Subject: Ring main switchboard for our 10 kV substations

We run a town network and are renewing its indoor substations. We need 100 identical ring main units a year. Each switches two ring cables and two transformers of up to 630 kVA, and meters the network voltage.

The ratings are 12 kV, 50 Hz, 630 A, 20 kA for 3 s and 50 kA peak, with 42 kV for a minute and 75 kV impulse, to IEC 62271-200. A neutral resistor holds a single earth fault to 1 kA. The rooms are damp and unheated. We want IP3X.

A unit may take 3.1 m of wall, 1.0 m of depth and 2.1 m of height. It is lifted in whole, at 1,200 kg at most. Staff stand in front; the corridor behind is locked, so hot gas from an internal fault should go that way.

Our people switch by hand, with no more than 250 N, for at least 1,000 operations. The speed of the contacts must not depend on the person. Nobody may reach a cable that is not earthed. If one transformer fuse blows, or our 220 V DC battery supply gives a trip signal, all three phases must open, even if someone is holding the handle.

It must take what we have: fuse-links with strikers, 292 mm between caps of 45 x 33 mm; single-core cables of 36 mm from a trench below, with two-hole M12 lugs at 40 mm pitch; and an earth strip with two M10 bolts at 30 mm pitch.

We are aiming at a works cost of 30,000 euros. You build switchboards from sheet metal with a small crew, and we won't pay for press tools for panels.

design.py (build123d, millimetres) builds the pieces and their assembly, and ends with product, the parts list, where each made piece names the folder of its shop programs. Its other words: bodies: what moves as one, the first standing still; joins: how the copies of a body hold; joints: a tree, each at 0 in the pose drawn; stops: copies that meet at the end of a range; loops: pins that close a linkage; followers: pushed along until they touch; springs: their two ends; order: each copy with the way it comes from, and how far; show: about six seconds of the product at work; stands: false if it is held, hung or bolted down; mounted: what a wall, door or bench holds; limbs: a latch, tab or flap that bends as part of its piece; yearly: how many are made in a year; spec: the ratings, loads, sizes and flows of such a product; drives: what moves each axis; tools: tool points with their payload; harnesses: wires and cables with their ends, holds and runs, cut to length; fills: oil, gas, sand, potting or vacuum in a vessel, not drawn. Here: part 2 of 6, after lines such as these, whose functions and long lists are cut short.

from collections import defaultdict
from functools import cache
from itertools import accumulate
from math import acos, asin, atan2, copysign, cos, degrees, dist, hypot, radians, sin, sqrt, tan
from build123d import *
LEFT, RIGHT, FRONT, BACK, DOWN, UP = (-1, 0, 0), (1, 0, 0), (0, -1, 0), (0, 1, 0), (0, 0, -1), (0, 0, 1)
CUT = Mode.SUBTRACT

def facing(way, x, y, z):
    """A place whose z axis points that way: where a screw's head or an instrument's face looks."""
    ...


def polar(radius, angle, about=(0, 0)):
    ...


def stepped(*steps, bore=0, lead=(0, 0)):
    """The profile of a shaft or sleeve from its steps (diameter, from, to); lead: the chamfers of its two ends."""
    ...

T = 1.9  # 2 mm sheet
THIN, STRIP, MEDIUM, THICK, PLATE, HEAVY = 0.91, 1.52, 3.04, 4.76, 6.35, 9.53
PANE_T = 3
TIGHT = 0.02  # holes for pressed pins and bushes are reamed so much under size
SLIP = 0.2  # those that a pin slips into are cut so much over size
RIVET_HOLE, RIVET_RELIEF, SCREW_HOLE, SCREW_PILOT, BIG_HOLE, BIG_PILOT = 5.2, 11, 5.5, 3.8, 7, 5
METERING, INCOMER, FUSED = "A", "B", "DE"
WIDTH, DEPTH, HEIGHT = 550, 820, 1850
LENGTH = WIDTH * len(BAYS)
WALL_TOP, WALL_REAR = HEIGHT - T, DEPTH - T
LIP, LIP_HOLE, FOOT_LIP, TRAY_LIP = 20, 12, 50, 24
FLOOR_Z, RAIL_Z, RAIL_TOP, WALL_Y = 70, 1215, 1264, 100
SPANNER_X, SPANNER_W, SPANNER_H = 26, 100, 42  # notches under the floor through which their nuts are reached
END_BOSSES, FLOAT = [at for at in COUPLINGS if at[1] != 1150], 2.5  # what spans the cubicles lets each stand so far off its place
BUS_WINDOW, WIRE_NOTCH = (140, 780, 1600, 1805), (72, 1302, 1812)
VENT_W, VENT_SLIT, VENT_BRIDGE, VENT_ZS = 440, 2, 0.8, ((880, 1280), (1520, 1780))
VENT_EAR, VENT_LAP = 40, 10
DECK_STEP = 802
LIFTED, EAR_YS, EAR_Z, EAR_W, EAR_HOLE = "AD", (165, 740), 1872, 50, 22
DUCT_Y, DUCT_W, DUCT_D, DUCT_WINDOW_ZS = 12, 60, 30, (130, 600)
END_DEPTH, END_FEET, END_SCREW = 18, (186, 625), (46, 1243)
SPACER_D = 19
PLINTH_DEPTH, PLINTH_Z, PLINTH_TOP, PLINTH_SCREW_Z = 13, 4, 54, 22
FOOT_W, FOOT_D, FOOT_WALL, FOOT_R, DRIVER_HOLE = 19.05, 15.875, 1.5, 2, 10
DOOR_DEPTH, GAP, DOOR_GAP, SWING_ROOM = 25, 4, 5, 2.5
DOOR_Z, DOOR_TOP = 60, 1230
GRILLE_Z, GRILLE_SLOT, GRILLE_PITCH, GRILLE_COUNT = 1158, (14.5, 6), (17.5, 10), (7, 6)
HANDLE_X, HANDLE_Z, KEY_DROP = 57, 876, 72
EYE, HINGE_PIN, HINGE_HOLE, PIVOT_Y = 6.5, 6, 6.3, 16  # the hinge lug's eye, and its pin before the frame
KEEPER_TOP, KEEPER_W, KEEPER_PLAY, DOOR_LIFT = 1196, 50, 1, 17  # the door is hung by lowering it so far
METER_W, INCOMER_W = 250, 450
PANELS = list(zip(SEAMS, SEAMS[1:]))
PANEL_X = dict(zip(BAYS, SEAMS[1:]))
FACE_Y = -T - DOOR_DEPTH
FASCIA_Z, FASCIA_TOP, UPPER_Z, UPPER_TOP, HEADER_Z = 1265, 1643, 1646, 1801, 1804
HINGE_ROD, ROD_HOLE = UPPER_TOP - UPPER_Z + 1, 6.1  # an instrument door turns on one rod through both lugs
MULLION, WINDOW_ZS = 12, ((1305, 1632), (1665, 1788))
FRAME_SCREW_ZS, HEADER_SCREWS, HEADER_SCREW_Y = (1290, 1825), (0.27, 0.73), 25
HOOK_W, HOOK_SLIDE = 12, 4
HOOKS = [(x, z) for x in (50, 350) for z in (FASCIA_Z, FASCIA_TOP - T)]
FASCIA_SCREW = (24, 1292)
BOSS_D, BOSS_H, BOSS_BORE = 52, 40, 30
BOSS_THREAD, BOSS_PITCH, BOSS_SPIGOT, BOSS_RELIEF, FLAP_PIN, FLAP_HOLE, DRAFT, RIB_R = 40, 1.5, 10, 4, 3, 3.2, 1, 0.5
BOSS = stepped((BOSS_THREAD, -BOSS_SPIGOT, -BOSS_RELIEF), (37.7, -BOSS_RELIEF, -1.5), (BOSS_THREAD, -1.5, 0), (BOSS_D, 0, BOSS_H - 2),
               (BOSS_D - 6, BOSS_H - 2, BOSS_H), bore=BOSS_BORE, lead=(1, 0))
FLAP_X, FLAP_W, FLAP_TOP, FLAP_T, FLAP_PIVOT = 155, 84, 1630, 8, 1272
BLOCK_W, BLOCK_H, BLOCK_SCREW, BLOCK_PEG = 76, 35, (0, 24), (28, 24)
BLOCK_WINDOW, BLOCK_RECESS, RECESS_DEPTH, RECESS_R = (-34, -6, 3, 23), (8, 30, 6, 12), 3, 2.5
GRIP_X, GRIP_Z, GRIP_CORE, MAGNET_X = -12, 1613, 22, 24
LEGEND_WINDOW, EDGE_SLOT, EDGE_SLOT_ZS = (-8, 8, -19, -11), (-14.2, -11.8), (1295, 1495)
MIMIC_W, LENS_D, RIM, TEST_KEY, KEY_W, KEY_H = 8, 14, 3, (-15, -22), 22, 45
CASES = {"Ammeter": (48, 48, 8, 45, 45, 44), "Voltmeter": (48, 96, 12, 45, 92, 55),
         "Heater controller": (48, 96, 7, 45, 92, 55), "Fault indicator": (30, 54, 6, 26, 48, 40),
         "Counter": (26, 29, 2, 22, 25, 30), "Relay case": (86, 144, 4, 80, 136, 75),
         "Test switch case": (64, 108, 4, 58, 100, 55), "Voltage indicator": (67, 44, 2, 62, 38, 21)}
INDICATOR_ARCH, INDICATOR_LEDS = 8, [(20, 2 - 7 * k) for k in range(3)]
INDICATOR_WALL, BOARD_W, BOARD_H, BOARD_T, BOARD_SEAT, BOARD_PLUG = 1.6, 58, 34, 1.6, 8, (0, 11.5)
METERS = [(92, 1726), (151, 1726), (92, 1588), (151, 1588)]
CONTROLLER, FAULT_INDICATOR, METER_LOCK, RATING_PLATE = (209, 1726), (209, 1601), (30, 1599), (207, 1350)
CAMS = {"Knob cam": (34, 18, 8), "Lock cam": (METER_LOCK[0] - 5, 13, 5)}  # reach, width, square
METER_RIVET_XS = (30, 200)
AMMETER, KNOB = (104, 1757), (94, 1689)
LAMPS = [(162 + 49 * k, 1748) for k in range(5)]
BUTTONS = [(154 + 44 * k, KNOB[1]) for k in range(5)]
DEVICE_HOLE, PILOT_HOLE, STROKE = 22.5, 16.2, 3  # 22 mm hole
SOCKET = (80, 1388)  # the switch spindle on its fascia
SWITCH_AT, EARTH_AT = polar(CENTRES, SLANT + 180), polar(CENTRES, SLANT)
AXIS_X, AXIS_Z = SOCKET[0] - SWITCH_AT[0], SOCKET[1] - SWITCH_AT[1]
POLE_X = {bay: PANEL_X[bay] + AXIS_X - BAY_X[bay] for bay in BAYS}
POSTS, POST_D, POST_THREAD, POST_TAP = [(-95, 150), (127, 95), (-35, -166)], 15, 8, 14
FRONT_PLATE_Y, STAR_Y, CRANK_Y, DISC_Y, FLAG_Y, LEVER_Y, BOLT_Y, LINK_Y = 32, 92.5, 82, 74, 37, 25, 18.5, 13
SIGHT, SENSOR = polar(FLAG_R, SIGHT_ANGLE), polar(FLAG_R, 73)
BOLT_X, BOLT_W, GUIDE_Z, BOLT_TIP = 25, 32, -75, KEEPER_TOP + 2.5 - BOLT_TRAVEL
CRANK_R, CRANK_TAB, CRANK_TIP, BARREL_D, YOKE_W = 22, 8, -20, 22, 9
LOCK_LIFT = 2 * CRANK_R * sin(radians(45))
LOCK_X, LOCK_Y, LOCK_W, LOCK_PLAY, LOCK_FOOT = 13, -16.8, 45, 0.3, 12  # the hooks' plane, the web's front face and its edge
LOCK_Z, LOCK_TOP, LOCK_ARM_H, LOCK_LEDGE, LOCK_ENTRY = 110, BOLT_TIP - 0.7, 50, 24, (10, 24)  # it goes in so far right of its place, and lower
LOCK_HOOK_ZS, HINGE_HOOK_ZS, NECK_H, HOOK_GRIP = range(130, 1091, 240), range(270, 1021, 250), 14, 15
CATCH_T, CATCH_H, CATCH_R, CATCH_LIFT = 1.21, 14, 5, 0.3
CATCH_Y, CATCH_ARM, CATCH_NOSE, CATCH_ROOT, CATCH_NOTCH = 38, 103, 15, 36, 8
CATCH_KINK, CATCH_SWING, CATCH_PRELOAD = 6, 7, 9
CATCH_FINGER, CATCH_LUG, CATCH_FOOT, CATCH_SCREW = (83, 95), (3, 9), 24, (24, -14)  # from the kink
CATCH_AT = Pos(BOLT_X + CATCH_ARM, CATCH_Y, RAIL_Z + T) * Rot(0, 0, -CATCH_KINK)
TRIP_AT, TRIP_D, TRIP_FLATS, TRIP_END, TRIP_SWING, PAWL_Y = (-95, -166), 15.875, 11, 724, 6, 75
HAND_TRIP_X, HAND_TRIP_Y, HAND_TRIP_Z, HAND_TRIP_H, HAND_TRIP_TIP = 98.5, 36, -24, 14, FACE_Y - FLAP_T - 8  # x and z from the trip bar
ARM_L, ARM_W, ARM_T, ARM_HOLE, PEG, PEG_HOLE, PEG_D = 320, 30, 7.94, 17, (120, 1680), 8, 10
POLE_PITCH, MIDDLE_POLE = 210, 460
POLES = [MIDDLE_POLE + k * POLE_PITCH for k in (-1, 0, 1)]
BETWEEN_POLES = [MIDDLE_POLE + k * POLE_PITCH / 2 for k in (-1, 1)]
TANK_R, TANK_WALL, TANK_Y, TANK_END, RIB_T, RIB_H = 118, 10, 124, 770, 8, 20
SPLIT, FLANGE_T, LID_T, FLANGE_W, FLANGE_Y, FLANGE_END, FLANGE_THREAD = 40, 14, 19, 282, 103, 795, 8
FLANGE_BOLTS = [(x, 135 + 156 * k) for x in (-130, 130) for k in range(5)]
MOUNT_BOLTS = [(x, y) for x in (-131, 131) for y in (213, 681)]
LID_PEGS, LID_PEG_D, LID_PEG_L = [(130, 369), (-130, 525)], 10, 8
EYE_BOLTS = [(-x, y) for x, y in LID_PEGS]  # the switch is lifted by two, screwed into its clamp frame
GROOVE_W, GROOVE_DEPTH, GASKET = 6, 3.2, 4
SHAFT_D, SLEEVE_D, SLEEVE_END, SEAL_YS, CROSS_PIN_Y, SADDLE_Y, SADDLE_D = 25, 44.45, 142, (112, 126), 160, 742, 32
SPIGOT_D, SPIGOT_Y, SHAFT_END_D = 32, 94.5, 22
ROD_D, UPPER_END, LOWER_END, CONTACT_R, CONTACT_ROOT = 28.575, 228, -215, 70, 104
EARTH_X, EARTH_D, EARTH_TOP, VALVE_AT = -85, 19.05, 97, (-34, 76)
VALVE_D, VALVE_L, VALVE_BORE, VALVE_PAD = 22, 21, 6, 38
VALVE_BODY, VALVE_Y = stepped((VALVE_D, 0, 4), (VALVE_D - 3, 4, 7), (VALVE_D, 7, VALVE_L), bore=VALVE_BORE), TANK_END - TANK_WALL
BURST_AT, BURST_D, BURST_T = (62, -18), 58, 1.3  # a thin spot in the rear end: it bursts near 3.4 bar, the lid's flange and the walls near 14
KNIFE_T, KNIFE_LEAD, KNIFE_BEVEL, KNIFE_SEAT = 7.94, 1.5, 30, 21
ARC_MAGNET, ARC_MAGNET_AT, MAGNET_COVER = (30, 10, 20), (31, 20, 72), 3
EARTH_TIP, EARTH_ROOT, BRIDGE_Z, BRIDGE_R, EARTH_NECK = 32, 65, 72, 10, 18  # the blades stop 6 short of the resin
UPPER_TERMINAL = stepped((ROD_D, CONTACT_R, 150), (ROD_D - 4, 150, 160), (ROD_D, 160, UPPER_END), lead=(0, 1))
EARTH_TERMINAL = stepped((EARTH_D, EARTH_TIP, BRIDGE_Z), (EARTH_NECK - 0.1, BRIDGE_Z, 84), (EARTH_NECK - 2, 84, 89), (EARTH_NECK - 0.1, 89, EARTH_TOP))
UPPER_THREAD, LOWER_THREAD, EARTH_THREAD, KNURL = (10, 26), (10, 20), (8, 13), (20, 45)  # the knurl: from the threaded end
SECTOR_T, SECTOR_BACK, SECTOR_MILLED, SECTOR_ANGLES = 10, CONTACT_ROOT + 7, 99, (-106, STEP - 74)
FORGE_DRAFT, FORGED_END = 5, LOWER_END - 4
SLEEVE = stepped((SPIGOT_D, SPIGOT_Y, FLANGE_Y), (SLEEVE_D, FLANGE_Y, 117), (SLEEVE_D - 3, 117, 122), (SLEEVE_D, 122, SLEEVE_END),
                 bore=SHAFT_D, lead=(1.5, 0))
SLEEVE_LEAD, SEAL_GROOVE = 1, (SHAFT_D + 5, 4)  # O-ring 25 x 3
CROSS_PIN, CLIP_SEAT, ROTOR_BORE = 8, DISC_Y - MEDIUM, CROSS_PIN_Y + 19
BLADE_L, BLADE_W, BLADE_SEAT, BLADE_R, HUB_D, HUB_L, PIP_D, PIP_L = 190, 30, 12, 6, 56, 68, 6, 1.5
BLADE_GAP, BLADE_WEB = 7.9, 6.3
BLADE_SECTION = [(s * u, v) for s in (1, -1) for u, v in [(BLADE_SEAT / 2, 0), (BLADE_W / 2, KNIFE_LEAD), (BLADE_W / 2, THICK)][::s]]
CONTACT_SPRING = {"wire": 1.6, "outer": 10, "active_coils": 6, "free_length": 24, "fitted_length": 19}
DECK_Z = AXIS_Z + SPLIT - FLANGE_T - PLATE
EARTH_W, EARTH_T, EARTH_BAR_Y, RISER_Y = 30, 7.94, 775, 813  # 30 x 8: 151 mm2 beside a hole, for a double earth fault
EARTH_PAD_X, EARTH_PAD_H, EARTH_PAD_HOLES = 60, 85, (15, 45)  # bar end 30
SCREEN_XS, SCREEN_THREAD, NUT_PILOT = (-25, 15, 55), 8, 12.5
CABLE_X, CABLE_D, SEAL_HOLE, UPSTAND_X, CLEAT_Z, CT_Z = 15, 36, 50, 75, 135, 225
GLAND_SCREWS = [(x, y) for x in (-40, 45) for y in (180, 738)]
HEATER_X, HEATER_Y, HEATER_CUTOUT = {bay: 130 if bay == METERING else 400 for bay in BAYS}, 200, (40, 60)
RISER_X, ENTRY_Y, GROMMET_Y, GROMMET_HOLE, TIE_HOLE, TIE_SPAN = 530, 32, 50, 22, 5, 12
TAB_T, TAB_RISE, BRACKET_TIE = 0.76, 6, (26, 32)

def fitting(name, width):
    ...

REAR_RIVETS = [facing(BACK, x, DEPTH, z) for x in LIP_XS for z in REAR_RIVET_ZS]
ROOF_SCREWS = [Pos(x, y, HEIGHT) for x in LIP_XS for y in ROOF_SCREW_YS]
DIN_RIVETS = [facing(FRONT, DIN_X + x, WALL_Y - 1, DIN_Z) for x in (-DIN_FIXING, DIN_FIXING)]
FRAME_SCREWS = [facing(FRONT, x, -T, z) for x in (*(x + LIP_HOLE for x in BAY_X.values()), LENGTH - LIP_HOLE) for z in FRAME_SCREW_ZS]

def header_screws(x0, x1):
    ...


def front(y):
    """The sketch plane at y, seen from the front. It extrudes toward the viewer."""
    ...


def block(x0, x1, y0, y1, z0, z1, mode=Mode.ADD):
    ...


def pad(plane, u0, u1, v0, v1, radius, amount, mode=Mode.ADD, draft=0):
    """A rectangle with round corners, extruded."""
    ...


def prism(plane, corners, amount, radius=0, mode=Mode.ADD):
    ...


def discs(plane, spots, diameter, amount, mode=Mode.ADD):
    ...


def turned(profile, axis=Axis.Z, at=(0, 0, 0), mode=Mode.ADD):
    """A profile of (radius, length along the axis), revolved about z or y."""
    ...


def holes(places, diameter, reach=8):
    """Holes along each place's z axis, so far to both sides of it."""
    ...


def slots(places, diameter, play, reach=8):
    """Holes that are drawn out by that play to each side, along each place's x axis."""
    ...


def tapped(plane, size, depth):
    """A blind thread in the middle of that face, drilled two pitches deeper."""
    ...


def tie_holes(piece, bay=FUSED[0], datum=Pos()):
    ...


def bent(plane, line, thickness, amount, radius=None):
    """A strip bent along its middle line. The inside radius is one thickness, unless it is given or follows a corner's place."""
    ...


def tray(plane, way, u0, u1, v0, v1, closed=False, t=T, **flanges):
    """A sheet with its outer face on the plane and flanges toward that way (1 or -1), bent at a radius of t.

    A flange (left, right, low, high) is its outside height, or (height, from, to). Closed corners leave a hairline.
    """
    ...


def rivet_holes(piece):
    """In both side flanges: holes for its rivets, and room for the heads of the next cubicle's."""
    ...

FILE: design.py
def make_lifting_bar():
    """Welded inside a side wall, over its bus window. The line-up hangs from a spreader by the ears of two."""
    with BuildPart() as bar:
        with BuildSketch(Plane.YZ) as outline:
            with Locations((sum(EAR_YS) / 2, BUS_WINDOW[3] + 3)):
                Rectangle(EAR_YS[1] - EAR_YS[0] + EAR_W, 32, align=(Align.CENTER, Align.MIN))
            with Locations([(y, EAR_Z) for y in EAR_YS]):
                Rectangle(EAR_W, EAR_W, align=(Align.CENTER, Align.MAX))
                Circle(EAR_W / 2)
                Circle(EAR_HOLE / 2, mode=CUT)
            fillet(outline.vertices().group_by(Axis.Y)[1], 4)
        extrude(amount=PLATE)
    return bar.part


def spanner_notches(face):
    for x in (SPANNER_X, WIDTH - SPANNER_X - SPANNER_W):
        pad(face, x, x + SPANNER_W, -10, SPANNER_H, 5, T, CUT)


def make_floor(bay):
    x, top = POLE_X[bay], Plane.XY.offset(FLOOR_Z)
    with BuildPart() as floor:
        tray(top, -1, T, WIDTH - T, 0, WALL_REAR - T, left=TRAY_LIP, right=TRAY_LIP, high=TRAY_LIP,
             low=(FLOOR_Z - 4, LIP + 0.5, WIDTH - LIP - 0.5))
        if bay == METERING:  # for the station's earth strip and its control cables
            pad(top, EARTH_PAD_X - 10, EARTH_PAD_X - 3.5, EARTH_BAR_Y - 16, EARTH_BAR_Y + 16, 1, -T, CUT)
            discs(top, [(RISER_X, ENTRY_Y)], GROMMET_HOLE, -T, CUT)
        else:
            discs(top, [(x + u, EARTH_BAR_Y) for u in SCREEN_XS], SCREEN_THREAD + 2 * FLOAT, -T, CUT)
            pad(top, x + CABLE_X - 40, x + CABLE_X + 40, POLES[0] - 50, POLES[2] + 50, 10, -T, CUT)
            discs(top, [(x + u, y) for u, y in GLAND_SCREWS], SCREW_PILOT, -T, CUT)
        discs(top, [(x + EARTH_X, EARTH_BAR_Y)], NUT_PILOT + 0.2, -T, CUT)
        with Locations((HEATER_X[bay], HEATER_Y, FLOOR_Z)):
            Box(*HEATER_CUTOUT, 2 * T, mode=CUT)
        tie_holes("Floor", bay)
        spanner_notches(front(T))
        rivet_holes("floor")
    return floor.part


def make_front_wall(bay):
    """It parts the mechanism from the switch. Its foot is folded forward into a shelf, and up again behind the cable door."""
    x, face, shelf = POLE_X[bay], front(WALL_Y), Plane.XY.offset(RAIL_Z)
    with BuildPart() as wall:
        tray(front(WALL_Y + T), 1, T, WIDTH - T, RAIL_Z, WALL_TOP - 2 * T, left=TRAY_LIP, right=TRAY_LIP, low=TRAY_LIP + T)
        tray(shelf, 1, T, WIDTH - T, 0, WALL_Y - TRAY_LIP, left=TRAY_LIP, right=TRAY_LIP, low=(RAIL_TOP - RAIL_Z, LIP + 0.5, WIDTH - LIP - 0.5))
        block(LIP + 1, WIDTH - LIP - 1, WALL_Y, WALL_Y + T, WALL_TOP - 2 * T, WALL_TOP - 0.3)
        pad(shelf, x + BOLT_X - BOLT_W / 2 - 0.6, x + BOLT_X + BOLT_W / 2 + 0.6, BOLT_Y - THICK - 0.6, BOLT_Y + 0.6, 1, T, CUT)  # guides the bolt
        discs(shelf, [(RISER_X, GROMMET_Y)], GROMMET_HOLE, T, CUT)
        root = Pos(x, 0, 0) * CATCH_AT
        for turn, (near, far), slack in ((0, CATCH_LUG, 0.3), (180 + CATCH_KINK + CATCH_SWING, CATCH_FINGER, 13)):
            pad(Plane(root * Rot(0, 0, turn)), near - 1.5, far + 1, -CATCH_T / 2 - slack, CATCH_T / 2, 0.5, -T, CUT)
        holes([root * Pos(CATCH_SCREW)], SCREW_PILOT)
        pad(face, x - 18, x + 18, AXIS_Z - 18, AXIS_Z + 168, 17, -T, CUT)  # the drive shaft comes down this slot
        discs(face, [(x + u, AXIS_Z + v) for u, v in POSTS], 9, -T, CUT)
        if bay in FUSED:
            discs(face, [(x + TRIP_AT[0], AXIS_Z + TRIP_AT[1])], 18, -T, CUT)
            pad(shelf, x + 48, x + 112, LINK_Y - THICK - 0.6, LINK_Y + 0.6, 1, T, CUT)
        if bay == METERING:
            discs(face, [PEG], PEG_HOLE, -T, CUT)
        rivet_holes("front wall")
        holes(DIN_RIVETS, RIVET_HOLE)
        tie_holes("Front wall", bay)
    return wall.part


def make_deck(bay):
    """The step at its rear is a beam from wall to wall. The switch can shift on it until the mechanism has centred its spigot."""
    x, top, web, lip = POLE_X[bay], Plane.XY.offset(DECK_Z), DECK_STEP - T / 2, DECK_Z - TRAY_LIP - T / 2
    with BuildPart() as deck:
        tray(top, -1, T, WIDTH - T, WALL_Y + T, DECK_STEP - 3 * T, left=TRAY_LIP, right=TRAY_LIP)
        bent(Plane.YZ.offset(3 * T), [(TANK_END, DECK_Z - T / 2), (web, DECK_Z - T / 2), (web, lip), (WALL_REAR - T, lip)], T, WIDTH - 6 * T)
        pad(top, x - TANK_R - 2, x + TANK_R + 2, TANK_Y - 2, TANK_END + 2, 12, -T, CUT)
        pad(top, x - 35, x + 35, WALL_Y - 10, TANK_Y + 10, 2, -T, CUT)
        pad(top, x + EARTH_X - 17, x + EARTH_X + 17, RISER_Y - EARTH_T / 2 - 1, DEPTH + 10, 1, -2 * TRAY_LIP, CUT)
        discs(top, [(x + u, y) for u, y in MOUNT_BOLTS + FLANGE_BOLTS], 11, -T, CUT)
        rivet_holes("deck")
    return deck.part


def make_rear_wall():
    """At 0.05 to 0.07 bar an internal arc tears a relief flap off its one bridge and bends it out along the row of slots.

    Four ears of each flap lie on the side walls' lips, so that it can't be pushed in.
    """
    face, half = front(DEPTH), VENT_W / 2
    with BuildPart() as wall:
        pad(face, 0.5, WIDTH - 0.5, 0, WALL_TOP, 2, T)
        for z0, z1 in VENT_ZS:
            tip, middle = WIDTH / 2 - LIP + VENT_LAP + VENT_SLIT, (z0 + z1) / 2
            outer, inner = ([(VENT_BRIDGE / 2, z0 + d), (tip - d, z0 + d), (tip - d, z0 + VENT_EAR - d), (half - d, z0 + VENT_EAR - d),
                             (half - d, middle + d), (tip - d, middle + d), (tip - d, middle + VENT_EAR - d), (half - d, middle + VENT_EAR - d),
                             (half - d, z1)] for d in (0, VENT_SLIT))
            slit = outer + inner[::-1]
            for s in (-1, 1):
                prism(face, [(WIDTH / 2 + s * u, z) for u, z in slit], T, 0.9, CUT)
            with BuildSketch(face):
                with Locations((WIDTH / 2, z1)), GridLocations(61, 0, 7, 1):
                    SlotOverall(53, VENT_SLIT)
            extrude(amount=T, mode=CUT)
        spanner_notches(face)
        holes(REAR_RIVETS, RIVET_HOLE)
    return wall.part


def make_roof(ears=()):
    with BuildPart() as roof:
        pad(Plane.XY.offset(WALL_TOP), 0.5, WIDTH - 0.5, WALL_Y + 0.5, DEPTH, 2, T)
        for y in ears:
            pad(Plane.XY.offset(WALL_TOP), WIDTH - T - PLATE - 1, WIDTH + LIP, y - EAR_W / 2 - 1, y + EAR_W / 2 + 1, 1, T, CUT)
        holes(ROOF_SCREWS, BIG_HOLE)
    return roof.part


def make_duct():
    """It shields the secondary wires on their way up the cable room's right wall."""
    near, far, web, foot = DUCT_Y + T / 2, DUCT_Y + DUCT_W - T / 2, WIDTH - T - DUCT_D, WIDTH - 1.5 * T
    with BuildPart() as duct:
        bent(Plane.XY.offset(FLOOR_Z + 3), [(WIDTH - T, near), (web, near), (web, far), (foot, far), (foot, far + 22)], T, RAIL_Z - FLOOR_Z - 6)
        for z in DUCT_WINDOW_ZS:
            pad(Plane.YZ.offset(web - T), near + 10, far - 10, z - 40, z + 40, 15, 2 * T, CUT)
        tie_holes("Duct")
    return duct.part


def make_plinth_rail():
    end = LIP_HOLE + FOOT_W / 2
    with BuildPart() as rail:
        tray(front(-PLINTH_DEPTH), -1, end, WIDTH - end, PLINTH_Z, PLINTH_TOP, low=PLINTH_DEPTH, high=PLINTH_DEPTH)
    return rail.part


def make_plinth_foot():
    """A box tube on each end of the plinth rail. Its screw goes in through the front and bears on the rear wall."""
    with BuildPart() as foot:
        for inset, mode in ((0, Mode.ADD), (FOOT_WALL, CUT)):
            pad(Plane.XY, inset - FOOT_W / 2, FOOT_W / 2 - inset, inset - FOOT_D, -inset, FOOT_R - inset, PLINTH_TOP, mode)
        discs(front(-FOOT_D), [(0, PLINTH_SCREW_Z)], DRIVER_HOLE, -FOOT_WALL, CUT)
        discs(front(0), [(0, PLINTH_SCREW_Z)], SCREW_HOLE, FOOT_WALL, CUT)
    return foot.part


def make_end_sheet(side):
    with BuildPart() as sheet:
        outside = Plane.YZ.offset(side * END_DEPTH)
        tray(outside, -side, 0, DEPTH, THICK, HEIGHT, True, left=END_DEPTH, right=END_DEPTH, low=END_DEPTH, high=END_DEPTH)
        discs(outside, [END_SCREW], SCREW_HOLE, -side * T, CUT)
    return sheet.part


def make_end_boss():
    """Stud-welded inside an end sheet."""
    return make_ring(SPACER_D, 8, END_DEPTH - T)


def make_spacer(depth):
    """Welded under a screw inside a pan of that depth."""
    return make_ring(SPACER_D, SCREW_HOLE, depth - T)


def make_end_foot():
    with BuildPart() as foot:
        pad(Plane.XY, -8, 8, -16, 16, 2, THICK)
    return foot.part


def hand_trip_slot(face, x0=0):
    """For the trip lever of the panel that begins at x0; the fascia slides off its hooks past it."""
    x, z = x0 + AXIS_X + TRIP_AT[0] + HAND_TRIP_X, AXIS_Z + TRIP_AT[1] + HAND_TRIP_Z
    pad(face, x - 2 - HOOK_SLIDE - FLOAT, x + 4 + FLOAT, z - 1, z + 19, 1, -T, CUT)


def make_front_frame():
    """It runs before all five cubicles and carries the six upper panels."""
    face = front(-T)
    with BuildPart() as frame:
        tray(face, -1, 0, LENGTH, FASCIA_Z - 5, HEIGHT, high=WALL_Y + T)
        pad(face, MULLION, METER_W - MULLION, WINDOW_ZS[0][0], WINDOW_ZS[1][1], 4, -T, CUT)
        for x0, x1 in PANELS[1:]:
            for z0, z1 in WINDOW_ZS:
                pad(face, x0 + MULLION, x1 - MULLION, z0, z1, 4, -T, CUT)
            for x, z in HOOKS:
                block(x0 + x - 0.2, x0 + x + HOOK_W + HOOK_SLIDE + 1, -T, 0, z - 0.15, z + T + 0.8, CUT)
            discs(face, [(x0 + FASCIA_SCREW[0], FASCIA_SCREW[1])], SCREW_PILOT, -T, CUT)
        for bay in FUSED:
            hand_trip_slot(face, PANEL_X[bay])
        slots(FRAME_SCREWS, SCREW_HOLE, FLOAT)
        holes([at for panel in PANELS for at in header_screws(*panel)], SCREW_PILOT)
    return frame.part


# ---- Doors and upper panels

def door_leaf(face_y, width, z0, z1, pin_zs, left=DOOR_DEPTH, gap=GAP, hole=HINGE_HOLE):
    """A pan that shuts on its left flange and turns on pins at the right."""
    short = DOOR_DEPTH - SWING_ROOM
    tray(front(face_y), -1, gap, width - gap, z0, z1, True, left=left, right=short, low=short, high=short)
    holes([Pos(width - gap - T - EYE, face_y + DOOR_DEPTH - PIVOT_Y, z) for z in pin_zs], hole, T + 0.1)


def cutouts(name, spots):
    w, h = CASES[name][3:5]
    for x, z in spots:
        block(x - w / 2, x + w / 2, FACE_Y, FACE_Y + T, z - h / 2, z + h / 2, CUT)


def edge_slot(z, length):
    """In a panel's left flange; it hangs by them for coating."""
    pad(Plane.YZ.offset(GAP), *EDGE_SLOT, z - length / 2, z + length / 2, 1, T, CUT)


def door_hooks(x, thickness, heights, play, reach):
    """They pass through a side wall's lip and hang down behind it, with a lead-in."""
    tip = -1 - HOOK_GRIP
    hook = [(-8, 0), (T + play, 0), (T + play, -7), (T + 3, tip), (reach, tip), (reach, NECK_H), (-8, NECK_H)]
    for z in heights:
        prism(Plane.YZ.offset(x), [(y, z + v) for y, v in hook], thickness, 1)


def make_cable_door():
    """Its hinge side hooks into the right wall as it shuts. On the left a return lip holds the lock bar."""
    left = DOOR_GAP + T / 2
    with BuildPart() as door:
        door_leaf(-DOOR_DEPTH, WIDTH, DOOR_Z, DOOR_TOP, (DOOR_Z, DOOR_TOP), DOOR_DEPTH - 2 * T, DOOR_GAP)
        bent(Plane.XY.offset(DOOR_Z + T + 0.2), [(left, -10), (left, -T / 2), (LIP, -T / 2)], T, DOOR_TOP - DOOR_Z - 2 * (T + 0.2))
        for z in LOCK_HOOK_ZS:
            pad(front(0), LOCK_X - MEDIUM / 2 - LOCK_PLAY, 2 * LIP, z - LOCK_ENTRY[1] - 2, z + NECK_H + LOCK_LIFT + 2, 1, T, CUT)
        door_hooks(WIDTH - DOOR_GAP - T, T, HINGE_HOOK_ZS, 1, 10)
        with BuildSketch(front(-DOOR_DEPTH)):
            with Locations((WIDTH / 2, GRILLE_Z)), GridLocations(*GRILLE_PITCH, *GRILLE_COUNT):
                Rectangle(*GRILLE_SLOT)
        extrude(amount=-T, mode=CUT)
        discs(front(-DOOR_DEPTH), [(HANDLE_X, HANDLE_Z)], DEVICE_HOLE, -T, CUT)
        discs(front(-DOOR_DEPTH), [(HANDLE_X, HANDLE_Z - KEY_DROP)], SCREW_HOLE, -T, CUT)
    return door.part


def make_lock_bar(bays):
    """An angle that slides on the lock's barrel, between the door's skin and its lip. Its ledge lies under the bolt of those cubicles."""
    web, leg, (aside, lower), rear = LOCK_Y + MEDIUM / 2, Plane.YZ.offset(LOCK_X - MEDIUM / 2), LOCK_ENTRY, front(LOCK_Y + MEDIUM)
    near, far, ledge = POLE_X[bays[-1]] + BOLT_X - 10, POLE_X[bays[0]] + BOLT_X + 2, LOCK_TOP - MEDIUM / 2
    skin, lip, clear = T - DOOR_DEPTH + LOCK_PLAY, -T - LOCK_PLAY, LOCK_Y + 2 * MEDIUM
    foot = [(lip, 0), (clear, 0), (clear, 4), (skin, 4), (skin, 4 + LOCK_FOOT), (lip, 4 + LOCK_FOOT)]
    with BuildPart() as bar:
        bent(Plane.XY.offset(LOCK_Z), [(LOCK_W, web), (LOCK_X, web), (LOCK_X, lip)], MEDIUM, LOCK_TOP - LOCK_Z)
        door_hooks(leg.origin.X, MEDIUM, LOCK_HOOK_ZS, 0.4, 12)
        for z, way in ((LOCK_Z, -1), (LOCK_TOP, 1)):
            prism(leg, [(y, z + way * v) for y, v in foot], MEDIUM)
        prism(rear, [(LOCK_W, LOCK_TOP - LOCK_ARM_H - 30), (far, LOCK_TOP - LOCK_ARM_H), (far, LOCK_TOP - 14), (LOCK_W, LOCK_TOP - 14)], MEDIUM)
        bent(Plane.YZ.offset(near), [(web, ledge - 20), (web, ledge), (LOCK_LEDGE, ledge)], MEDIUM, far - near)
        pad(rear, LOCK_W - 15, HANDLE_X + CRANK_R + 14, HANDLE_Z - LOCK_LIFT - 24, HANDLE_Z + lower + 24, 10, MEDIUM)
        with BuildSketch(rear):
            with Locations((HANDLE_X, HANDLE_Z + (lower - LOCK_LIFT) / 2)):
                SlotCenterToCenter(lower + LOCK_LIFT, BARREL_D + 2 * LOCK_PLAY, rotation=90)
            with Locations((HANDLE_X - aside / 2, HANDLE_Z + lower)):
                SlotCenterToCenter(aside, BARREL_D + 2 * LOCK_PLAY)
            with Locations((HANDLE_X, HANDLE_Z - LOCK_LIFT / 2)):
                RectangleRounded(CRANK_R + 4, YOKE_W, 1, align=(Align.MIN, Align.CENTER))
        extrude(amount=MEDIUM, mode=CUT)
    return bar.part


def make_hinge_rod():
    return make_round(stepped((HINGE_PIN, 0, HINGE_ROD), lead=(0.1, 0.1)))


def make_hinge_lug(hole=HINGE_PIN - TIGHT):
    """The origin is its pin. The door's right flange lands on the arm when it stands square."""
    with BuildPart() as lug:
        with BuildSketch() as outline:
            Polygon((0, -EYE), (0, EYE), (-17, EYE), (-17, PIVOT_Y), (-80, PIVOT_Y), (-80, PIVOT_Y - 6), (-30, -EYE), align=None)
            fillet(outline.vertices().sort_by_distance((-17, EYE))[0], 2)
            Circle(EYE - 0.4)
            with Locations((0, -EYE)):
                Rectangle(80, 0.8, mode=CUT)
            with Locations((0, EYE)):
                Rectangle(6, 0.8, mode=CUT)
            Circle(hole / 2, mode=CUT)
        extrude(amount=THICK)
    return lug.part


def make_keeper():
    """The door bolt drops through its slot, and its end presses the bolt catch back."""
    skin = T - DOOR_DEPTH + MEDIUM / 2
    with BuildPart() as keeper:
        bent(Plane.YZ.offset(-KEEPER_W / 2), [(skin, 17), (skin, -MEDIUM / 2), (CATCH_Y - CATCH_T / 2, -MEDIUM / 2)], MEDIUM, KEEPER_W)
        pad(Plane.XY, -BOLT_W / 2 - 2, BOLT_W / 2 + 2, BOLT_Y - THICK - KEEPER_PLAY, BOLT_Y + KEEPER_PLAY, 1, -MEDIUM, CUT)
    return keeper.part


def raised_tongue(y, width, tip):
    level = TAB_RISE - TAB_T / 2
    bent(front(y + width / 2), [(-22, TAB_T / 2), (-16, TAB_T / 2), (-11, level), (tip, level)], TAB_T, width)


def make_loom_bracket():
    """Spot-welded inside an upper door: one tongue takes the earth wire, the other the tie of the loom at the hinge."""
    x, y = BRACKET_TIE
    with BuildPart() as bracket:
        pad(Plane.XY, -36, -20, -9, y + 14, 2, TAB_T)
        raised_tongue(0, 6.3, 0)  # blade 6.3 x 0.8, DIN 46244
        raised_tongue(y, 22, x + 13)
        holes([Pos(x + s * TIE_SPAN / 2, y) for s in (-1, 1)], TIE_HOLE)
    return bracket.part


def make_cam(reach, width, square, turn=0):
    with BuildPart() as cam:
        pad(Plane.XY, -width / 2, reach, -width / 2, width / 2, width / 2 - 1, MEDIUM)
        Box(square + 0.2, square + 0.2, 3 * MEDIUM, (0, 0, turn), mode=CUT)
    return cam.part


def make_door_cam():
    """A crank: its bent tab runs in the lock bar's yoke."""
    with BuildPart() as cam:
        add(make_cam(10, *CAMS["Knob cam"][1:], 45))
        bent(front(CRANK_TAB / 2), [(6, MEDIUM / 2), (CRANK_R, MEDIUM / 2), (CRANK_R, T + MEDIUM - CRANK_TIP)], MEDIUM, CRANK_TAB)
    return cam.part


def make_header(width):
    with BuildPart() as header:
        tray(front(FACE_Y), -1, GAP, width - GAP, HEADER_Z, HEIGHT + T, True,
             left=DOOR_DEPTH, right=DOOR_DEPTH, low=DOOR_DEPTH, high=HEADER_SCREW_Y + 12 - FACE_Y)
        holes(header_screws(0, width), SCREW_HOLE)
        if width == METER_W:
            edge_slot((HEADER_Z + HEIGHT) / 2, 26)
    return header.part


def make_instrument_door(width):
    with BuildPart() as door:
        door_leaf(FACE_Y, width, UPPER_Z, UPPER_TOP, (UPPER_Z, UPPER_TOP), hole=ROD_HOLE)
        cutouts("Ammeter", [AMMETER])  # cutout 45
        discs(front(FACE_Y), [KNOB, *LAMPS, *BUTTONS] if width == INCOMER_W else [KNOB], DEVICE_HOLE, -T, CUT)
    return door.part


METER_RIVETS = [Pos(x, FACE_Y + 13, UPPER_Z + T) for x in METER_RIVET_XS]


def make_upper_meter_panel():
    with BuildPart() as panel:
        door_leaf(FACE_Y, METER_W, UPPER_Z, UPPER_TOP, [UPPER_TOP])
        cutouts("Voltmeter", METERS[:2])
        cutouts("Heater controller", [CONTROLLER])
        holes(METER_RIVETS, RIVET_HOLE)
    return panel.part


def make_lower_meter_panel():
    with BuildPart() as panel:
        door_leaf(FACE_Y, METER_W, FASCIA_Z, UPPER_Z, [FASCIA_Z])
        cutouts("Voltmeter", METERS[2:])
        cutouts("Fault indicator", [FAULT_INDICATOR])
        discs(front(FACE_Y), [METER_LOCK], 10.2, -T, CUT)
        for z in EDGE_SLOT_ZS:
            edge_slot(z, 10)
        holes(METER_RIVETS, RIVET_HOLE)
    return panel.part


def make_fascia(width, fused=False):
    face = front(FACE_Y)
    hook = [(0, -T), (0, 0.5), (-HOOK_SLIDE, 1), (-HOOK_SLIDE, 6), (HOOK_W, 6), (HOOK_W, -T)]
    with BuildPart() as fascia:
        tray(face, -1, GAP, width - GAP, FASCIA_Z, FASCIA_TOP, True, left=DOOR_DEPTH, right=DOOR_DEPTH, low=DOOR_DEPTH, high=DOOR_DEPTH)
        for x, z in HOOKS:
            prism(Plane.XY.offset(z), [(x + u, y) for u, y in hook], T)
        discs(face, [FASCIA_SCREW], SCREW_HOLE, -T, CUT)
        for name in ("Counter", "Relay case", "Test switch case", "Voltage indicator"):
            cutouts(name, [fitting(name, width)])
        with BuildSketch(face):
            with Locations(fitting("Vent", width)), GridLocations(36, 8, 2, 8):
                SlotOverall(28, 2.4)
        extrude(amount=-T, mode=CUT)
        discs(face, [SOCKET], BOSS_THREAD + 0.3, -T, CUT)
        discs(face, [(AXIS_X + EARTH_AT[0], AXIS_Z + EARTH_AT[1])], BOSS_BORE, -T, CUT)
        discs(face, [(AXIS_X + SIGHT[0], AXIS_Z + SIGHT[1])], 12, -T, CUT)
        discs(face, [fitting(name, width) for name in ("Green pilot", "Red pilot")], PILOT_HOLE, -T, CUT)
        discs(face, [(FLAP_X + x, FLAP_PIVOT + z) for x, z in (BLOCK_SCREW, BLOCK_PEG)], 3.4, -T, CUT)
        pad(face, FLAP_X + GRIP_X - 3, FLAP_X + GRIP_X + 3, GRIP_Z - 22, GRIP_Z + 16, 2, -T, CUT)
        if fused:
            hand_trip_slot(face)
    return fascia.part


def make_socket_boss():
    with BuildPart() as boss:
        turned(BOSS)
        turned([(0, BOSS_H - 3), (BOSS_BORE / 2, BOSS_H - 3), (BOSS_BORE / 2 + 3, BOSS_H), (0, BOSS_H)], mode=CUT)
    return boss.part


def make_round(profile):
    with BuildPart() as piece:
        turned(profile)
    return piece.part


def make_ring(outer, bore, length):
    return make_round(stepped((outer, 0, length), bore=bore))


def make_boss_ring():
    return make_ring(BOSS_D, BOSS_D - 5.9, 2.5)


def make_plate(width, height, thickness):
    with BuildPart() as plate:
        pad(Plane.XY, -width / 2, width / 2, -height / 2, height / 2, 1, thickness)
    return plate.part


def make_sight_plate():
    with BuildPart() as plate:
        pad(Plane.XY, -18, 18, -66, 18, 1, PANE_T)
        Hole(LENS_D / 2)
        pad(Plane.XY, *LEGEND_WINDOW, 1, PANE_T, CUT)
    return plate.part


def make_sight_lens():
    with BuildPart() as lens:
        discs(Plane.XY, [(0, 0)], LENS_D - 0.3, PANE_T)
    return lens.part


def make_lock_plate():
    with BuildPart() as plate:
        pad(Plane.XY, -21, 21, -41, 31, 1, STRIP)
        Hole(5.1)
    return plate.part


def make_flap(drilled=True):
    """It covers the earthing spindle. The origin is its pin, on the mould's parting. It folds right down, so that nothing levers on the pin."""
    half, rib, top, grip = FLAP_T / 2, (FLAP_W - BLOCK_W) / 2 - 0.3, FLAP_TOP - FLAP_PIVOT, GRIP_Z - FLAP_PIVOT
    back = Plane.XY.offset(-half)
    with BuildPart() as flap:
        with BuildSketch() as ribs:
            with Locations((0, (top - half) / 2)), GridLocations(FLAP_W - rib, 0, 2, 1):
                Rectangle(rib, top + half)
        extrude(ribs.sketch, half, taper=DRAFT)
        with BuildSketch(Plane.XY.reverse()) as plate:
            with Locations((0, (half - top) / 2)):
                Rectangle(FLAP_W, top + half)
            Rectangle(FLAP_W - 2 * rib, 2 * (BLOCK_H - half + 1), mode=CUT)
        extrude(plate.sketch, half, taper=DRAFT)
        with BuildSketch(front(top - 1)) as roots:
            Rectangle(FLAP_W - rib, RIB_R, align=(Align.CENTER, Align.MIN))
            RectangleRounded(FLAP_W - 2 * rib + 0.1, FLAP_T, RIB_R, align=(Align.CENTER, Align.MIN), mode=CUT)
        extrude(roots.sketch, top - BLOCK_H, dir=FRONT)
        with BuildSketch(Plane.YZ) as heel:
            Rectangle(FLAP_T, 2 * FLAP_T, align=(Align.MAX, Align.CENTER))
            Circle(half, mode=CUT)
        extrude(heel.sketch, FLAP_W, both=True, mode=CUT)
        pad(Plane.XY, GRIP_X - 17, GRIP_X + 17, grip - 14, grip + 14, 2, 21, draft=DRAFT)
        fillet(flap.edges(Select.LAST).filter_by_position(Axis.Z, -0.1, 0.1).filter_by_position(Axis.X, GRIP_X - 18, GRIP_X + 18), RIB_R)
        for x in (GRIP_X - 9, GRIP_X + 9):  # cored out from behind
            pad(back, x - 5, x + 5, grip - 11.5, grip + 11.5, 1, GRIP_CORE, CUT, DRAFT)
        pad(back, GRIP_X - MEDIUM / 2 - 0.3, GRIP_X + MEDIUM / 2 + 0.3, grip - 11.3, grip + 11.3, 0.2, GRIP_CORE, CUT, 0.6)
        discs(back, [(MAGNET_X, grip)], 10.1, 3, CUT)
        if drilled:
            holes([facing(RIGHT, 0, 0, 0)], FLAP_HOLE, FLAP_W)
    return flap.part


def make_flap_hook():
    """The position flag passes before its nose while the switch is closed."""
    root, neck, nose = FACE_Y - GRIP_CORE, FACE_Y - 1, FLAG_Y + 1
    with BuildPart() as hook:
        prism(Plane.XY, [(root, -11), (neck, -11), (neck, -6), (nose, -6), (nose, -19), (nose + 8, -19), (nose + 8, 4),
                         (neck, 4), (neck, 11), (root, 11)], MEDIUM, 1)
    return hook.part


def make_flap_block():
    half = FLAP_T / 2
    with BuildPart() as hinge:
        block(-BLOCK_W / 2, BLOCK_W / 2, -half, BLOCK_H - half, -half, half)
        pad(Plane.XY.offset(half), *BLOCK_WINDOW, RECESS_R, -FLAP_T, CUT)
        pad(Plane.XY.offset(half), *BLOCK_RECESS, RECESS_R, -RECESS_DEPTH, CUT)
        holes([facing(RIGHT, 0, 0, 0)], FLAP_PIN + 0.1, BLOCK_W)
        discs(Plane.XY.offset(-half), [BLOCK_SCREW], 2.3, FLAP_T, CUT)
        discs(Plane.XY.offset(-half), [BLOCK_PEG], 3.2, -T)
    return hinge.part

def make_voltage_indicator():
    """The case of the live-line indicator. Two arms catch behind the fascia, and two behind the board."""
    w, h, proud, cut_w, cut_h, depth = CASES["Voltage indicator"]
    x, y = cut_w / 2 - 0.2, cut_h / 2 - 0.2
    with BuildPart() as case:
        with BuildSketch():
            with BuildLine():
                Polyline((-w / 2, h / 2), (-w / 2, -h / 2), (w / 2, -h / 2), (w / 2, h / 2))
                ThreePointArc((w / 2, h / 2), (0, h / 2 + INDICATOR_ARCH), (-w / 2, h / 2))
            make_face()
        extrude(amount=proud, dir=UP)
        chamfer(case.edges().group_by(Axis.Z)[-1], 0.6)
        pad(Plane.XY.offset(proud), 5 - w / 2, w / 2 - 5, 5 - h / 2, h / 2 - 3, 1, -1, CUT)
        block(-x, x, -y, y, -depth, 0)
        for inset, z in ((INDICATOR_WALL, -BOARD_SEAT), (2 * INDICATOR_WALL, -0.6)):
            block(inset - x, x - inset, inset - y, y - inset, -depth, z, CUT)
        for plane, face, tip, barb in ((Plane.YZ, y, -T, 0.7), (Plane.XZ, x - INDICATOR_WALL, -BOARD_SEAT - BOARD_T, -0.7)):
            for s in (-1, 1):
                wall = Plane(plane.x_dir * s * face, x_dir=UP, z_dir=plane.x_dir).offset(-4)
                slot = [(2 - depth, 5), (tip, 5), (tip, -5), (2 - depth, -5), (2 - depth, -6), (tip + 1, -6), (tip + 1, 6), (2 - depth, 6)]
                prism(wall, slot, 8, mode=CUT)
                prism(plane.offset(-5), [(s * face, tip), (s * (face + barb), tip), (s * face, tip - 4)], 10)
        discs(Plane.XY.offset(proud), INDICATOR_LEDS, 5.5, -BOARD_SEAT, CUT)
    return case.part


def make_indicator_board():
    return make_plate(BOARD_W, BOARD_H, BOARD_T)


# ---- Load switch: the origin is on its axis, at the cubicle's front

def barrel(inset, top=None, mode=Mode.ADD):
    """The housing's outside, or the room inside it: all round, or a trough with straight walls up to top."""
    radius, y0, y1, corner = TANK_R - inset, TANK_Y + inset, TANK_END - inset, 18 - inset
    with BuildSketch() as half:
        with Locations((0, (y0 + y1) / 2)):
            RectangleRounded(2 * radius, y1 - y0, corner)
        split(bisect_by=Plane.YZ)
    revolve(half.sketch, Axis.Y, 180 if top else 360, mode=mode)
    if top:
        pad(Plane.XY, -radius, radius, y0, y1, corner, top, mode)


def gasket_band(width, z, amount, mode=Mode.ADD):
    """A band round the housing's mouth; the gas presses the gasket against the groove's outer wall."""
    with BuildSketch(Plane.XY.offset(z)) as band:
        with Locations((0, (TANK_Y + TANK_END) / 2)):
            for inset, how in ((0.5, Mode.ADD), (0.5 + width, CUT)):
                RectangleRounded(2 * (TANK_R - inset), TANK_END - TANK_Y - 2 * inset, 18 - inset, mode=how)
    extrude(band.sketch, amount, mode=mode)


def flange(z, amount):
    pad(Plane.XY.offset(z), -FLANGE_W / 2, FLANGE_W / 2, FLANGE_Y, FLANGE_END, 12, amount)


def knife_bevel(y):
    """The lead-in on the lower edge of an earth knife."""
    half, rise = KNIFE_T / 2, KNIFE_LEAD / tan(radians(KNIFE_BEVEL))
    for s in (-1, 1):
        corner = [(y + s * (half - KNIFE_LEAD), EARTH_TIP), (y + s * half, EARTH_TIP + rise), (y + s * half, EARTH_TIP)]
        prism(Plane.YZ.offset(-EARTH_D), corner, 2 * EARTH_D, mode=CUT)


def make_upper_terminal():
    """Its lower end is a knife, bevelled on both sides where the blades run on."""
    edge, half = ROD_D / 2 - 0.5, KNIFE_T / 2
    flank = [(-edge, half - KNIFE_LEAD), (-KNIFE_SEAT / 2, half), (KNIFE_SEAT / 2, half), (edge, half - KNIFE_LEAD)]
    with BuildPart() as terminal:
        turned(UPPER_TERMINAL)
        with BuildSketch(Plane.XY.offset(CONTACT_R)):
            Circle(ROD_D)
            Polygon(*((-x, -y) for x, y in flank[::-1]), *flank[::-1], align=None, mode=CUT)
        extrude(amount=CONTACT_ROOT - CONTACT_R, mode=CUT)
        tapped(Plane.XY.offset(UPPER_END), *UPPER_THREAD)
    return terminal.part


@cache
def make_terminal_forging():
    """The dies part through the middle of its sector, whose bevels lead the blades on."""
    r, top, end, rise = ROD_D / 2, -SECTOR_MILLED - 3, FORGED_END, ROD_D / 2 * tan(radians(FORGE_DRAFT))
    with BuildPart() as forging:
        with BuildSketch(Plane.XZ) as sector:
            Circle(SECTOR_BACK)
            Circle(CONTACT_R, mode=CUT)
            Polygon((0, 0), *(polar(2 * SECTOR_BACK, angle) for angle in SECTOR_ANGLES), align=None, mode=Mode.INTERSECT)
            fillet(sector.vertices(), 9)
        extrude(amount=SECTOR_T / 2 - 2 * KNIFE_LEAD, taper=FORGE_DRAFT)
        extrude(forging.faces().sort_by(Axis.Y)[0], 2 * KNIFE_LEAD, taper=90 - KNIFE_BEVEL)
        mirror(about=Plane.XZ)
        with BuildSketch(Plane.XZ) as rod:
            Polygon((0, end), (r, end + rise), (r, -169), (r - 2, -165), (r - 2, -155), (r, -151), (r, top - rise), (0, top), align=None)
            fillet(rod.vertices().filter_by(lambda v: v.X > 0), 2.5)
        revolve(axis=Axis.Z)
    return forging.part


def make_lower_terminal():
    """One end of its sector takes the blades when closed, the other when earthed; they are on it before they meet a knife."""
    with BuildPart() as terminal:
        add(make_terminal_forging())
        for s in (-1, 1):
            discs(front(s * KNIFE_T / 2), [(0, 0)], 2 * SECTOR_MILLED, -s * SECTOR_T, CUT)
        split(bisect_by=Plane.XY.offset(LOWER_END))
        tapped(Plane.XY.offset(LOWER_END).reverse(), *LOWER_THREAD)
    return terminal.part


def make_earth_contact():
    """The middle pole's earth knife, and the one earth terminal that leaves the gas."""
    with BuildPart() as contact:
        turned(EARTH_TERMINAL)
        for s in (-1, 1):
            block(-EARTH_D, EARTH_D, s * KNIFE_T / 2, s * EARTH_D, EARTH_TIP, EARTH_ROOT, CUT)
        knife_bevel(0)
        tapped(Plane.XY.offset(EARTH_TOP), *EARTH_THREAD)
    return contact.part


@cache
def make_earth_bridge(bevelled=True):
    """It is silver-brazed onto the earth contact; its legs are the earth knives of the outer poles."""
    top = BRIDGE_Z + KNIFE_T / 2
    with BuildPart() as bridge:
        bent(Plane.YZ.offset(-EARTH_D / 2), [(-POLE_PITCH, EARTH_TIP), (-POLE_PITCH, top), (POLE_PITCH, top), (POLE_PITCH, EARTH_TIP)],
             KNIFE_T, EARTH_D, BRIDGE_R)
        discs(Plane.XY.offset(BRIDGE_Z), [(0, 0)], 30, KNIFE_T)
        discs(Plane.XY.offset(BRIDGE_Z), [(0, 0)], EARTH_NECK, KNIFE_T, CUT)
        if bevelled:
            for y in (-POLE_PITCH, POLE_PITCH):
                knife_bevel(y)
    return bridge.part


def make_shaft_sleeve():
    """The front bearing, with grooves for two O-rings. Its spigot centres the switch in the mechanism's rear plate."""
    diameter, width = SEAL_GROOVE
    with BuildPart() as sleeve:
        turned(SLEEVE, Axis.Y)
        chamfer(sleeve.edges().filter_by(GeomType.CIRCLE).group_by(SortBy.RADIUS)[0], SLEEVE_LEAD)
        for y in SEAL_YS:
            turned(stepped((diameter, y - width / 2, y + width / 2)), Axis.Y, mode=CUT)
    return sleeve.part


def make_rear_bush():
    return make_ring(SADDLE_D, SHAFT_D + 0.1, TANK_END - TANK_WALL - SADDLE_Y)


def make_lower_housing():
    rim, (x, z) = LOWER_END + 10, TRIP_AT
    with BuildPart() as housing:
        barrel(0, SPLIT)
        flange(SPLIT, -FLANGE_T)
        prism(front(TANK_Y + 2), [(-31, -32), (31, -32), (33, SPLIT), (-33, SPLIT)], TANK_Y + 2 - FLANGE_Y, 12)
        for y in POLES:  # a skirt round each lower terminal
            turned([(0, -90), (56, -90), (52, rim), (45, rim), (41, -135), (27, -135), (23, rim), (0, rim)], at=(0, y, 0))
        prism(front(TRIP_END + 6), [(x - 20, 0), (x - 17, z - 17), (x + 17, z - 17), (x + 34, 0)], 18, 8)  # carries the trip bar
        barrel(TANK_WALL, SPLIT, CUT)
        for y in BETWEEN_POLES:  # ribs lengthen the creepage
            with BuildSketch():
                with Locations((TANK_R - TANK_WALL - RIB_H / 2 + 1, y)):
                    Trapezoid(RIB_T, RIB_H + 2, 90 - 3 * DRAFT, rotation=90)
            revolve(axis=Axis.Y, revolution_arc=180)
        floor = 8 - TANK_R
        prism(front(SLEEVE_END - 2), [(-33, floor), (33, floor), (30, 18), (18, 30), (-18, 30), (-30, 18)], 9)
        prism(front(TANK_END - 7), [(-29, floor), (29, floor), (26, 0), (-26, 0)], TANK_END - 7 - SADDLE_Y)
        discs(front(TANK_END - TANK_WALL), [(0, 0)], SADDLE_D, TANK_END - TANK_WALL - SADDLE_Y, CUT)
        turned(solid_profile(SLEEVE), Axis.Y, mode=CUT)
        discs(front(TRIP_END + 0.3), [TRIP_AT], TRIP_D + 0.3, 14, CUT)
        discs(front(TANK_END), [BURST_AT], BURST_D, TANK_WALL - BURST_T, CUT)
        with BuildSketch(Plane.XY.offset(SPLIT)):
            with Locations(FLANGE_BOLTS + EYE_BOLTS):
                Circle(4.5)
            with Locations(LID_PEGS[0]):
                Circle((LID_PEG_D + SLIP) / 2)
            with Locations(LID_PEGS[1]):
                SlotCenterToCenter(1, LID_PEG_D + SLIP)
        extrude(amount=-FLANGE_T, mode=CUT)
        gasket_band(GROOVE_W, SPLIT, -GROOVE_DEPTH, CUT)
        for y in POLES:
            add(Pos(0, y, 0) * make_terminal_forging(), mode=CUT)
    return housing.part


ARC_MAGNETS = [Pos(0, y, 0) * Pos(ARC_MAGNET_AT) for y in POLES]


def make_upper_housing():
    """Two pegs set its knives in line with the blades."""
    lug_x, lug_y = (size / 2 + MAGNET_COVER for size in ARC_MAGNET[:2])
    sheds = [p for z in (160, 182, 204) for p in ((27, z), (42, z + 2), (42, z + 6), (27, z + 12))]
    with BuildPart() as housing:
        barrel(0)
        split(bisect_by=Plane.XY.offset(SPLIT))
        flange(SPLIT, LID_T)
        for at in LID_PEGS:
            turned(stepped((LID_PEG_D, -LID_PEG_L, 0), lead=(1.5, 0)), at=(*at, SPLIT))
        discs(front(VALVE_Y + VALVE_L - 1), [VALVE_AT], VALVE_PAD, VALVE_L - 5)
        pad(Plane.XY.offset(96), -48, 48, POLES[0] - 62, POLES[2] + 62, 30, 26)
        for z, half in ((102, 68), (116, 64)):  # long sheds, clear of the earth strap
            pad(Plane.XY.offset(z), -half, half, POLES[0] - half - 12, POLES[2] + half + 12, 40, 6)
        for y in POLES:
            turned([(0, 100), (40, 100), (40, 122), (30, 140), *sheds, (20, UPPER_END - 8), (0, UPPER_END - 8)], at=(0, y, 0))
        for y in BETWEEN_POLES:  # barriers
            pad(front(y + 4), -62, 62, 60, 212, 60, 8)
        pad(Plane.XY.offset(SPLIT), EARTH_X - 19, 0, POLES[0] - 20, POLES[2] + 20, 16, BRIDGE_Z + 17 - SPLIT)  # over the earth bridge
        pad(Plane.XY.offset(SPLIT), EARTH_X - 23, 0, MIDDLE_POLE - 23, MIDDLE_POLE + 23, 22, EARTH_TOP - 1 - SPLIT)
        barrel(TANK_WALL, mode=CUT)
        rib = [(EARTH_X - 14, EARTH_ROOT + 1), (EARTH_X + 21, EARTH_ROOT + 1), (EARTH_X + 23, 94)]  # round the earth bridge
        prism(front(POLES[2] + 12), rib, 2 * POLE_PITCH + 24)
        block(-10, 10, SADDLE_Y + 2, TANK_END - TANK_WALL - 0.5, SADDLE_D / 2, TANK_R - 8)  # holds the rear bush down
        block(-10, 10, SADDLE_Y + 2, TANK_END - 4, SPLIT, TANK_R - 12)
        for at in ARC_MAGNETS:
            pad(Plane(at), -lug_x, lug_x, -lug_y, lug_y, MAGNET_COVER, TANK_R - TANK_WALL - at.position.Z)
            add(at * make_arc_magnet(), mode=CUT)
        turned(solid_profile(VALVE_BODY), Axis.Y, (VALVE_AT[0], VALVE_Y, VALVE_AT[1]), CUT)
        discs(Plane.XY.offset(SPLIT), FLANGE_BOLTS + EYE_BOLTS, 9, LID_T, CUT)
        for y in POLES:
            turned(UPPER_TERMINAL, at=(0, y, 0), mode=CUT)
        turned(EARTH_TERMINAL, at=(EARTH_X, MIDDLE_POLE, 0), mode=CUT)
        discs(Plane.XY.offset(BRIDGE_Z), [(EARTH_X, MIDDLE_POLE)], EARTH_D + 1, KNIFE_T, CUT)
        add(Pos(EARTH_X, MIDDLE_POLE, 0) * make_earth_bridge(), mode=CUT)
    return housing.part


def make_gasket():
    with BuildPart() as gasket:
        gasket_band(GASKET, 0, GASKET)
    return gasket.part


def make_clamp_frame():
    with BuildPart() as frame:
        flange(0, PLATE)
        pad(Plane.XY, -TANK_R - 1, TANK_R + 1, TANK_Y - 1, TANK_END + 1, 18, PLATE, CUT)
        block(-34, 34, FLANGE_Y, TANK_Y, 0, PLATE, CUT)
        discs(Plane.XY, FLANGE_BOLTS + MOUNT_BOLTS + EYE_BOLTS, FLANGE_THREAD, PLATE, CUT)
    return frame.part


def make_rotor(drilled=True):
    """The insulating shaft. Each blade lies along x in a slot of a hub, on a peg that also seats its spring."""
    collars = sorted([(y - HUB_L / 2, y + HUB_L / 2, HUB_D) for y in POLES] + [(y - 4, y + 4, 84) for y in BETWEEN_POLES])
    steps = [(HUB_D, SLEEVE_END + 0.3, CROSS_PIN_Y + 28)]
    for y0, y1, diameter in collars:
        steps += [(42, steps[-1][2], y0), (diameter, y0, y1)]
    steps += [(42, steps[-1][2], SADDLE_Y - 0.3), (SHAFT_D - 0.1, SADDLE_Y - 0.3, SADDLE_Y + 16)]
    web, back, pocket = BLADE_WEB / 2, BLADE_GAP / 2 + THICK, CONTACT_SPRING["outer"] / 2 + 0.3
    floor = back + CONTACT_SPRING["fitted_length"]
    with BuildPart() as rotor:
        turned(stepped(*steps), Axis.Y)
        discs(front(ROTOR_BORE), [(0, 0)], SHAFT_END_D if drilled else SHAFT_END_D - 1, 40, CUT)
        if drilled:
            holes([Pos(0, CROSS_PIN_Y, 0)], CROSS_PIN, HUB_D)
        for y in POLES:
            for s in (-1, 1):
                for end, half in ((back + PIP_L + THICK + 0.4, BLADE_W / 2 + 0.1), (floor, pocket)):
                    block(-HUB_D, HUB_D, y + s * web, y + s * end, -half, half, CUT)
                discs(front(y + s * web), [(0, 0)], PIP_D, s * (web - back - PIP_L))
                discs(front(y + s * floor), [(0, 0)], PIP_D, s * PIP_L)
    return rotor.part


def make_blade():
    """Drawn strip, with a ramp of 1 in 6 to each side of its contact face."""
    with BuildPart() as blade:
        prism(Plane.YZ.offset(-BLADE_L / 2), BLADE_SECTION, BLADE_L)
        pad(Plane.XY, -BLADE_L / 2, BLADE_L / 2, -BLADE_W / 2, BLADE_W / 2, BLADE_R, THICK, Mode.INTERSECT)
        Hole(PIP_D / 2 + SLIP)
    return blade.part


def make_spring(spring):
    return make_ring(spring["outer"], spring["outer"] - 2 * spring["wire"], spring["fitted_length"])
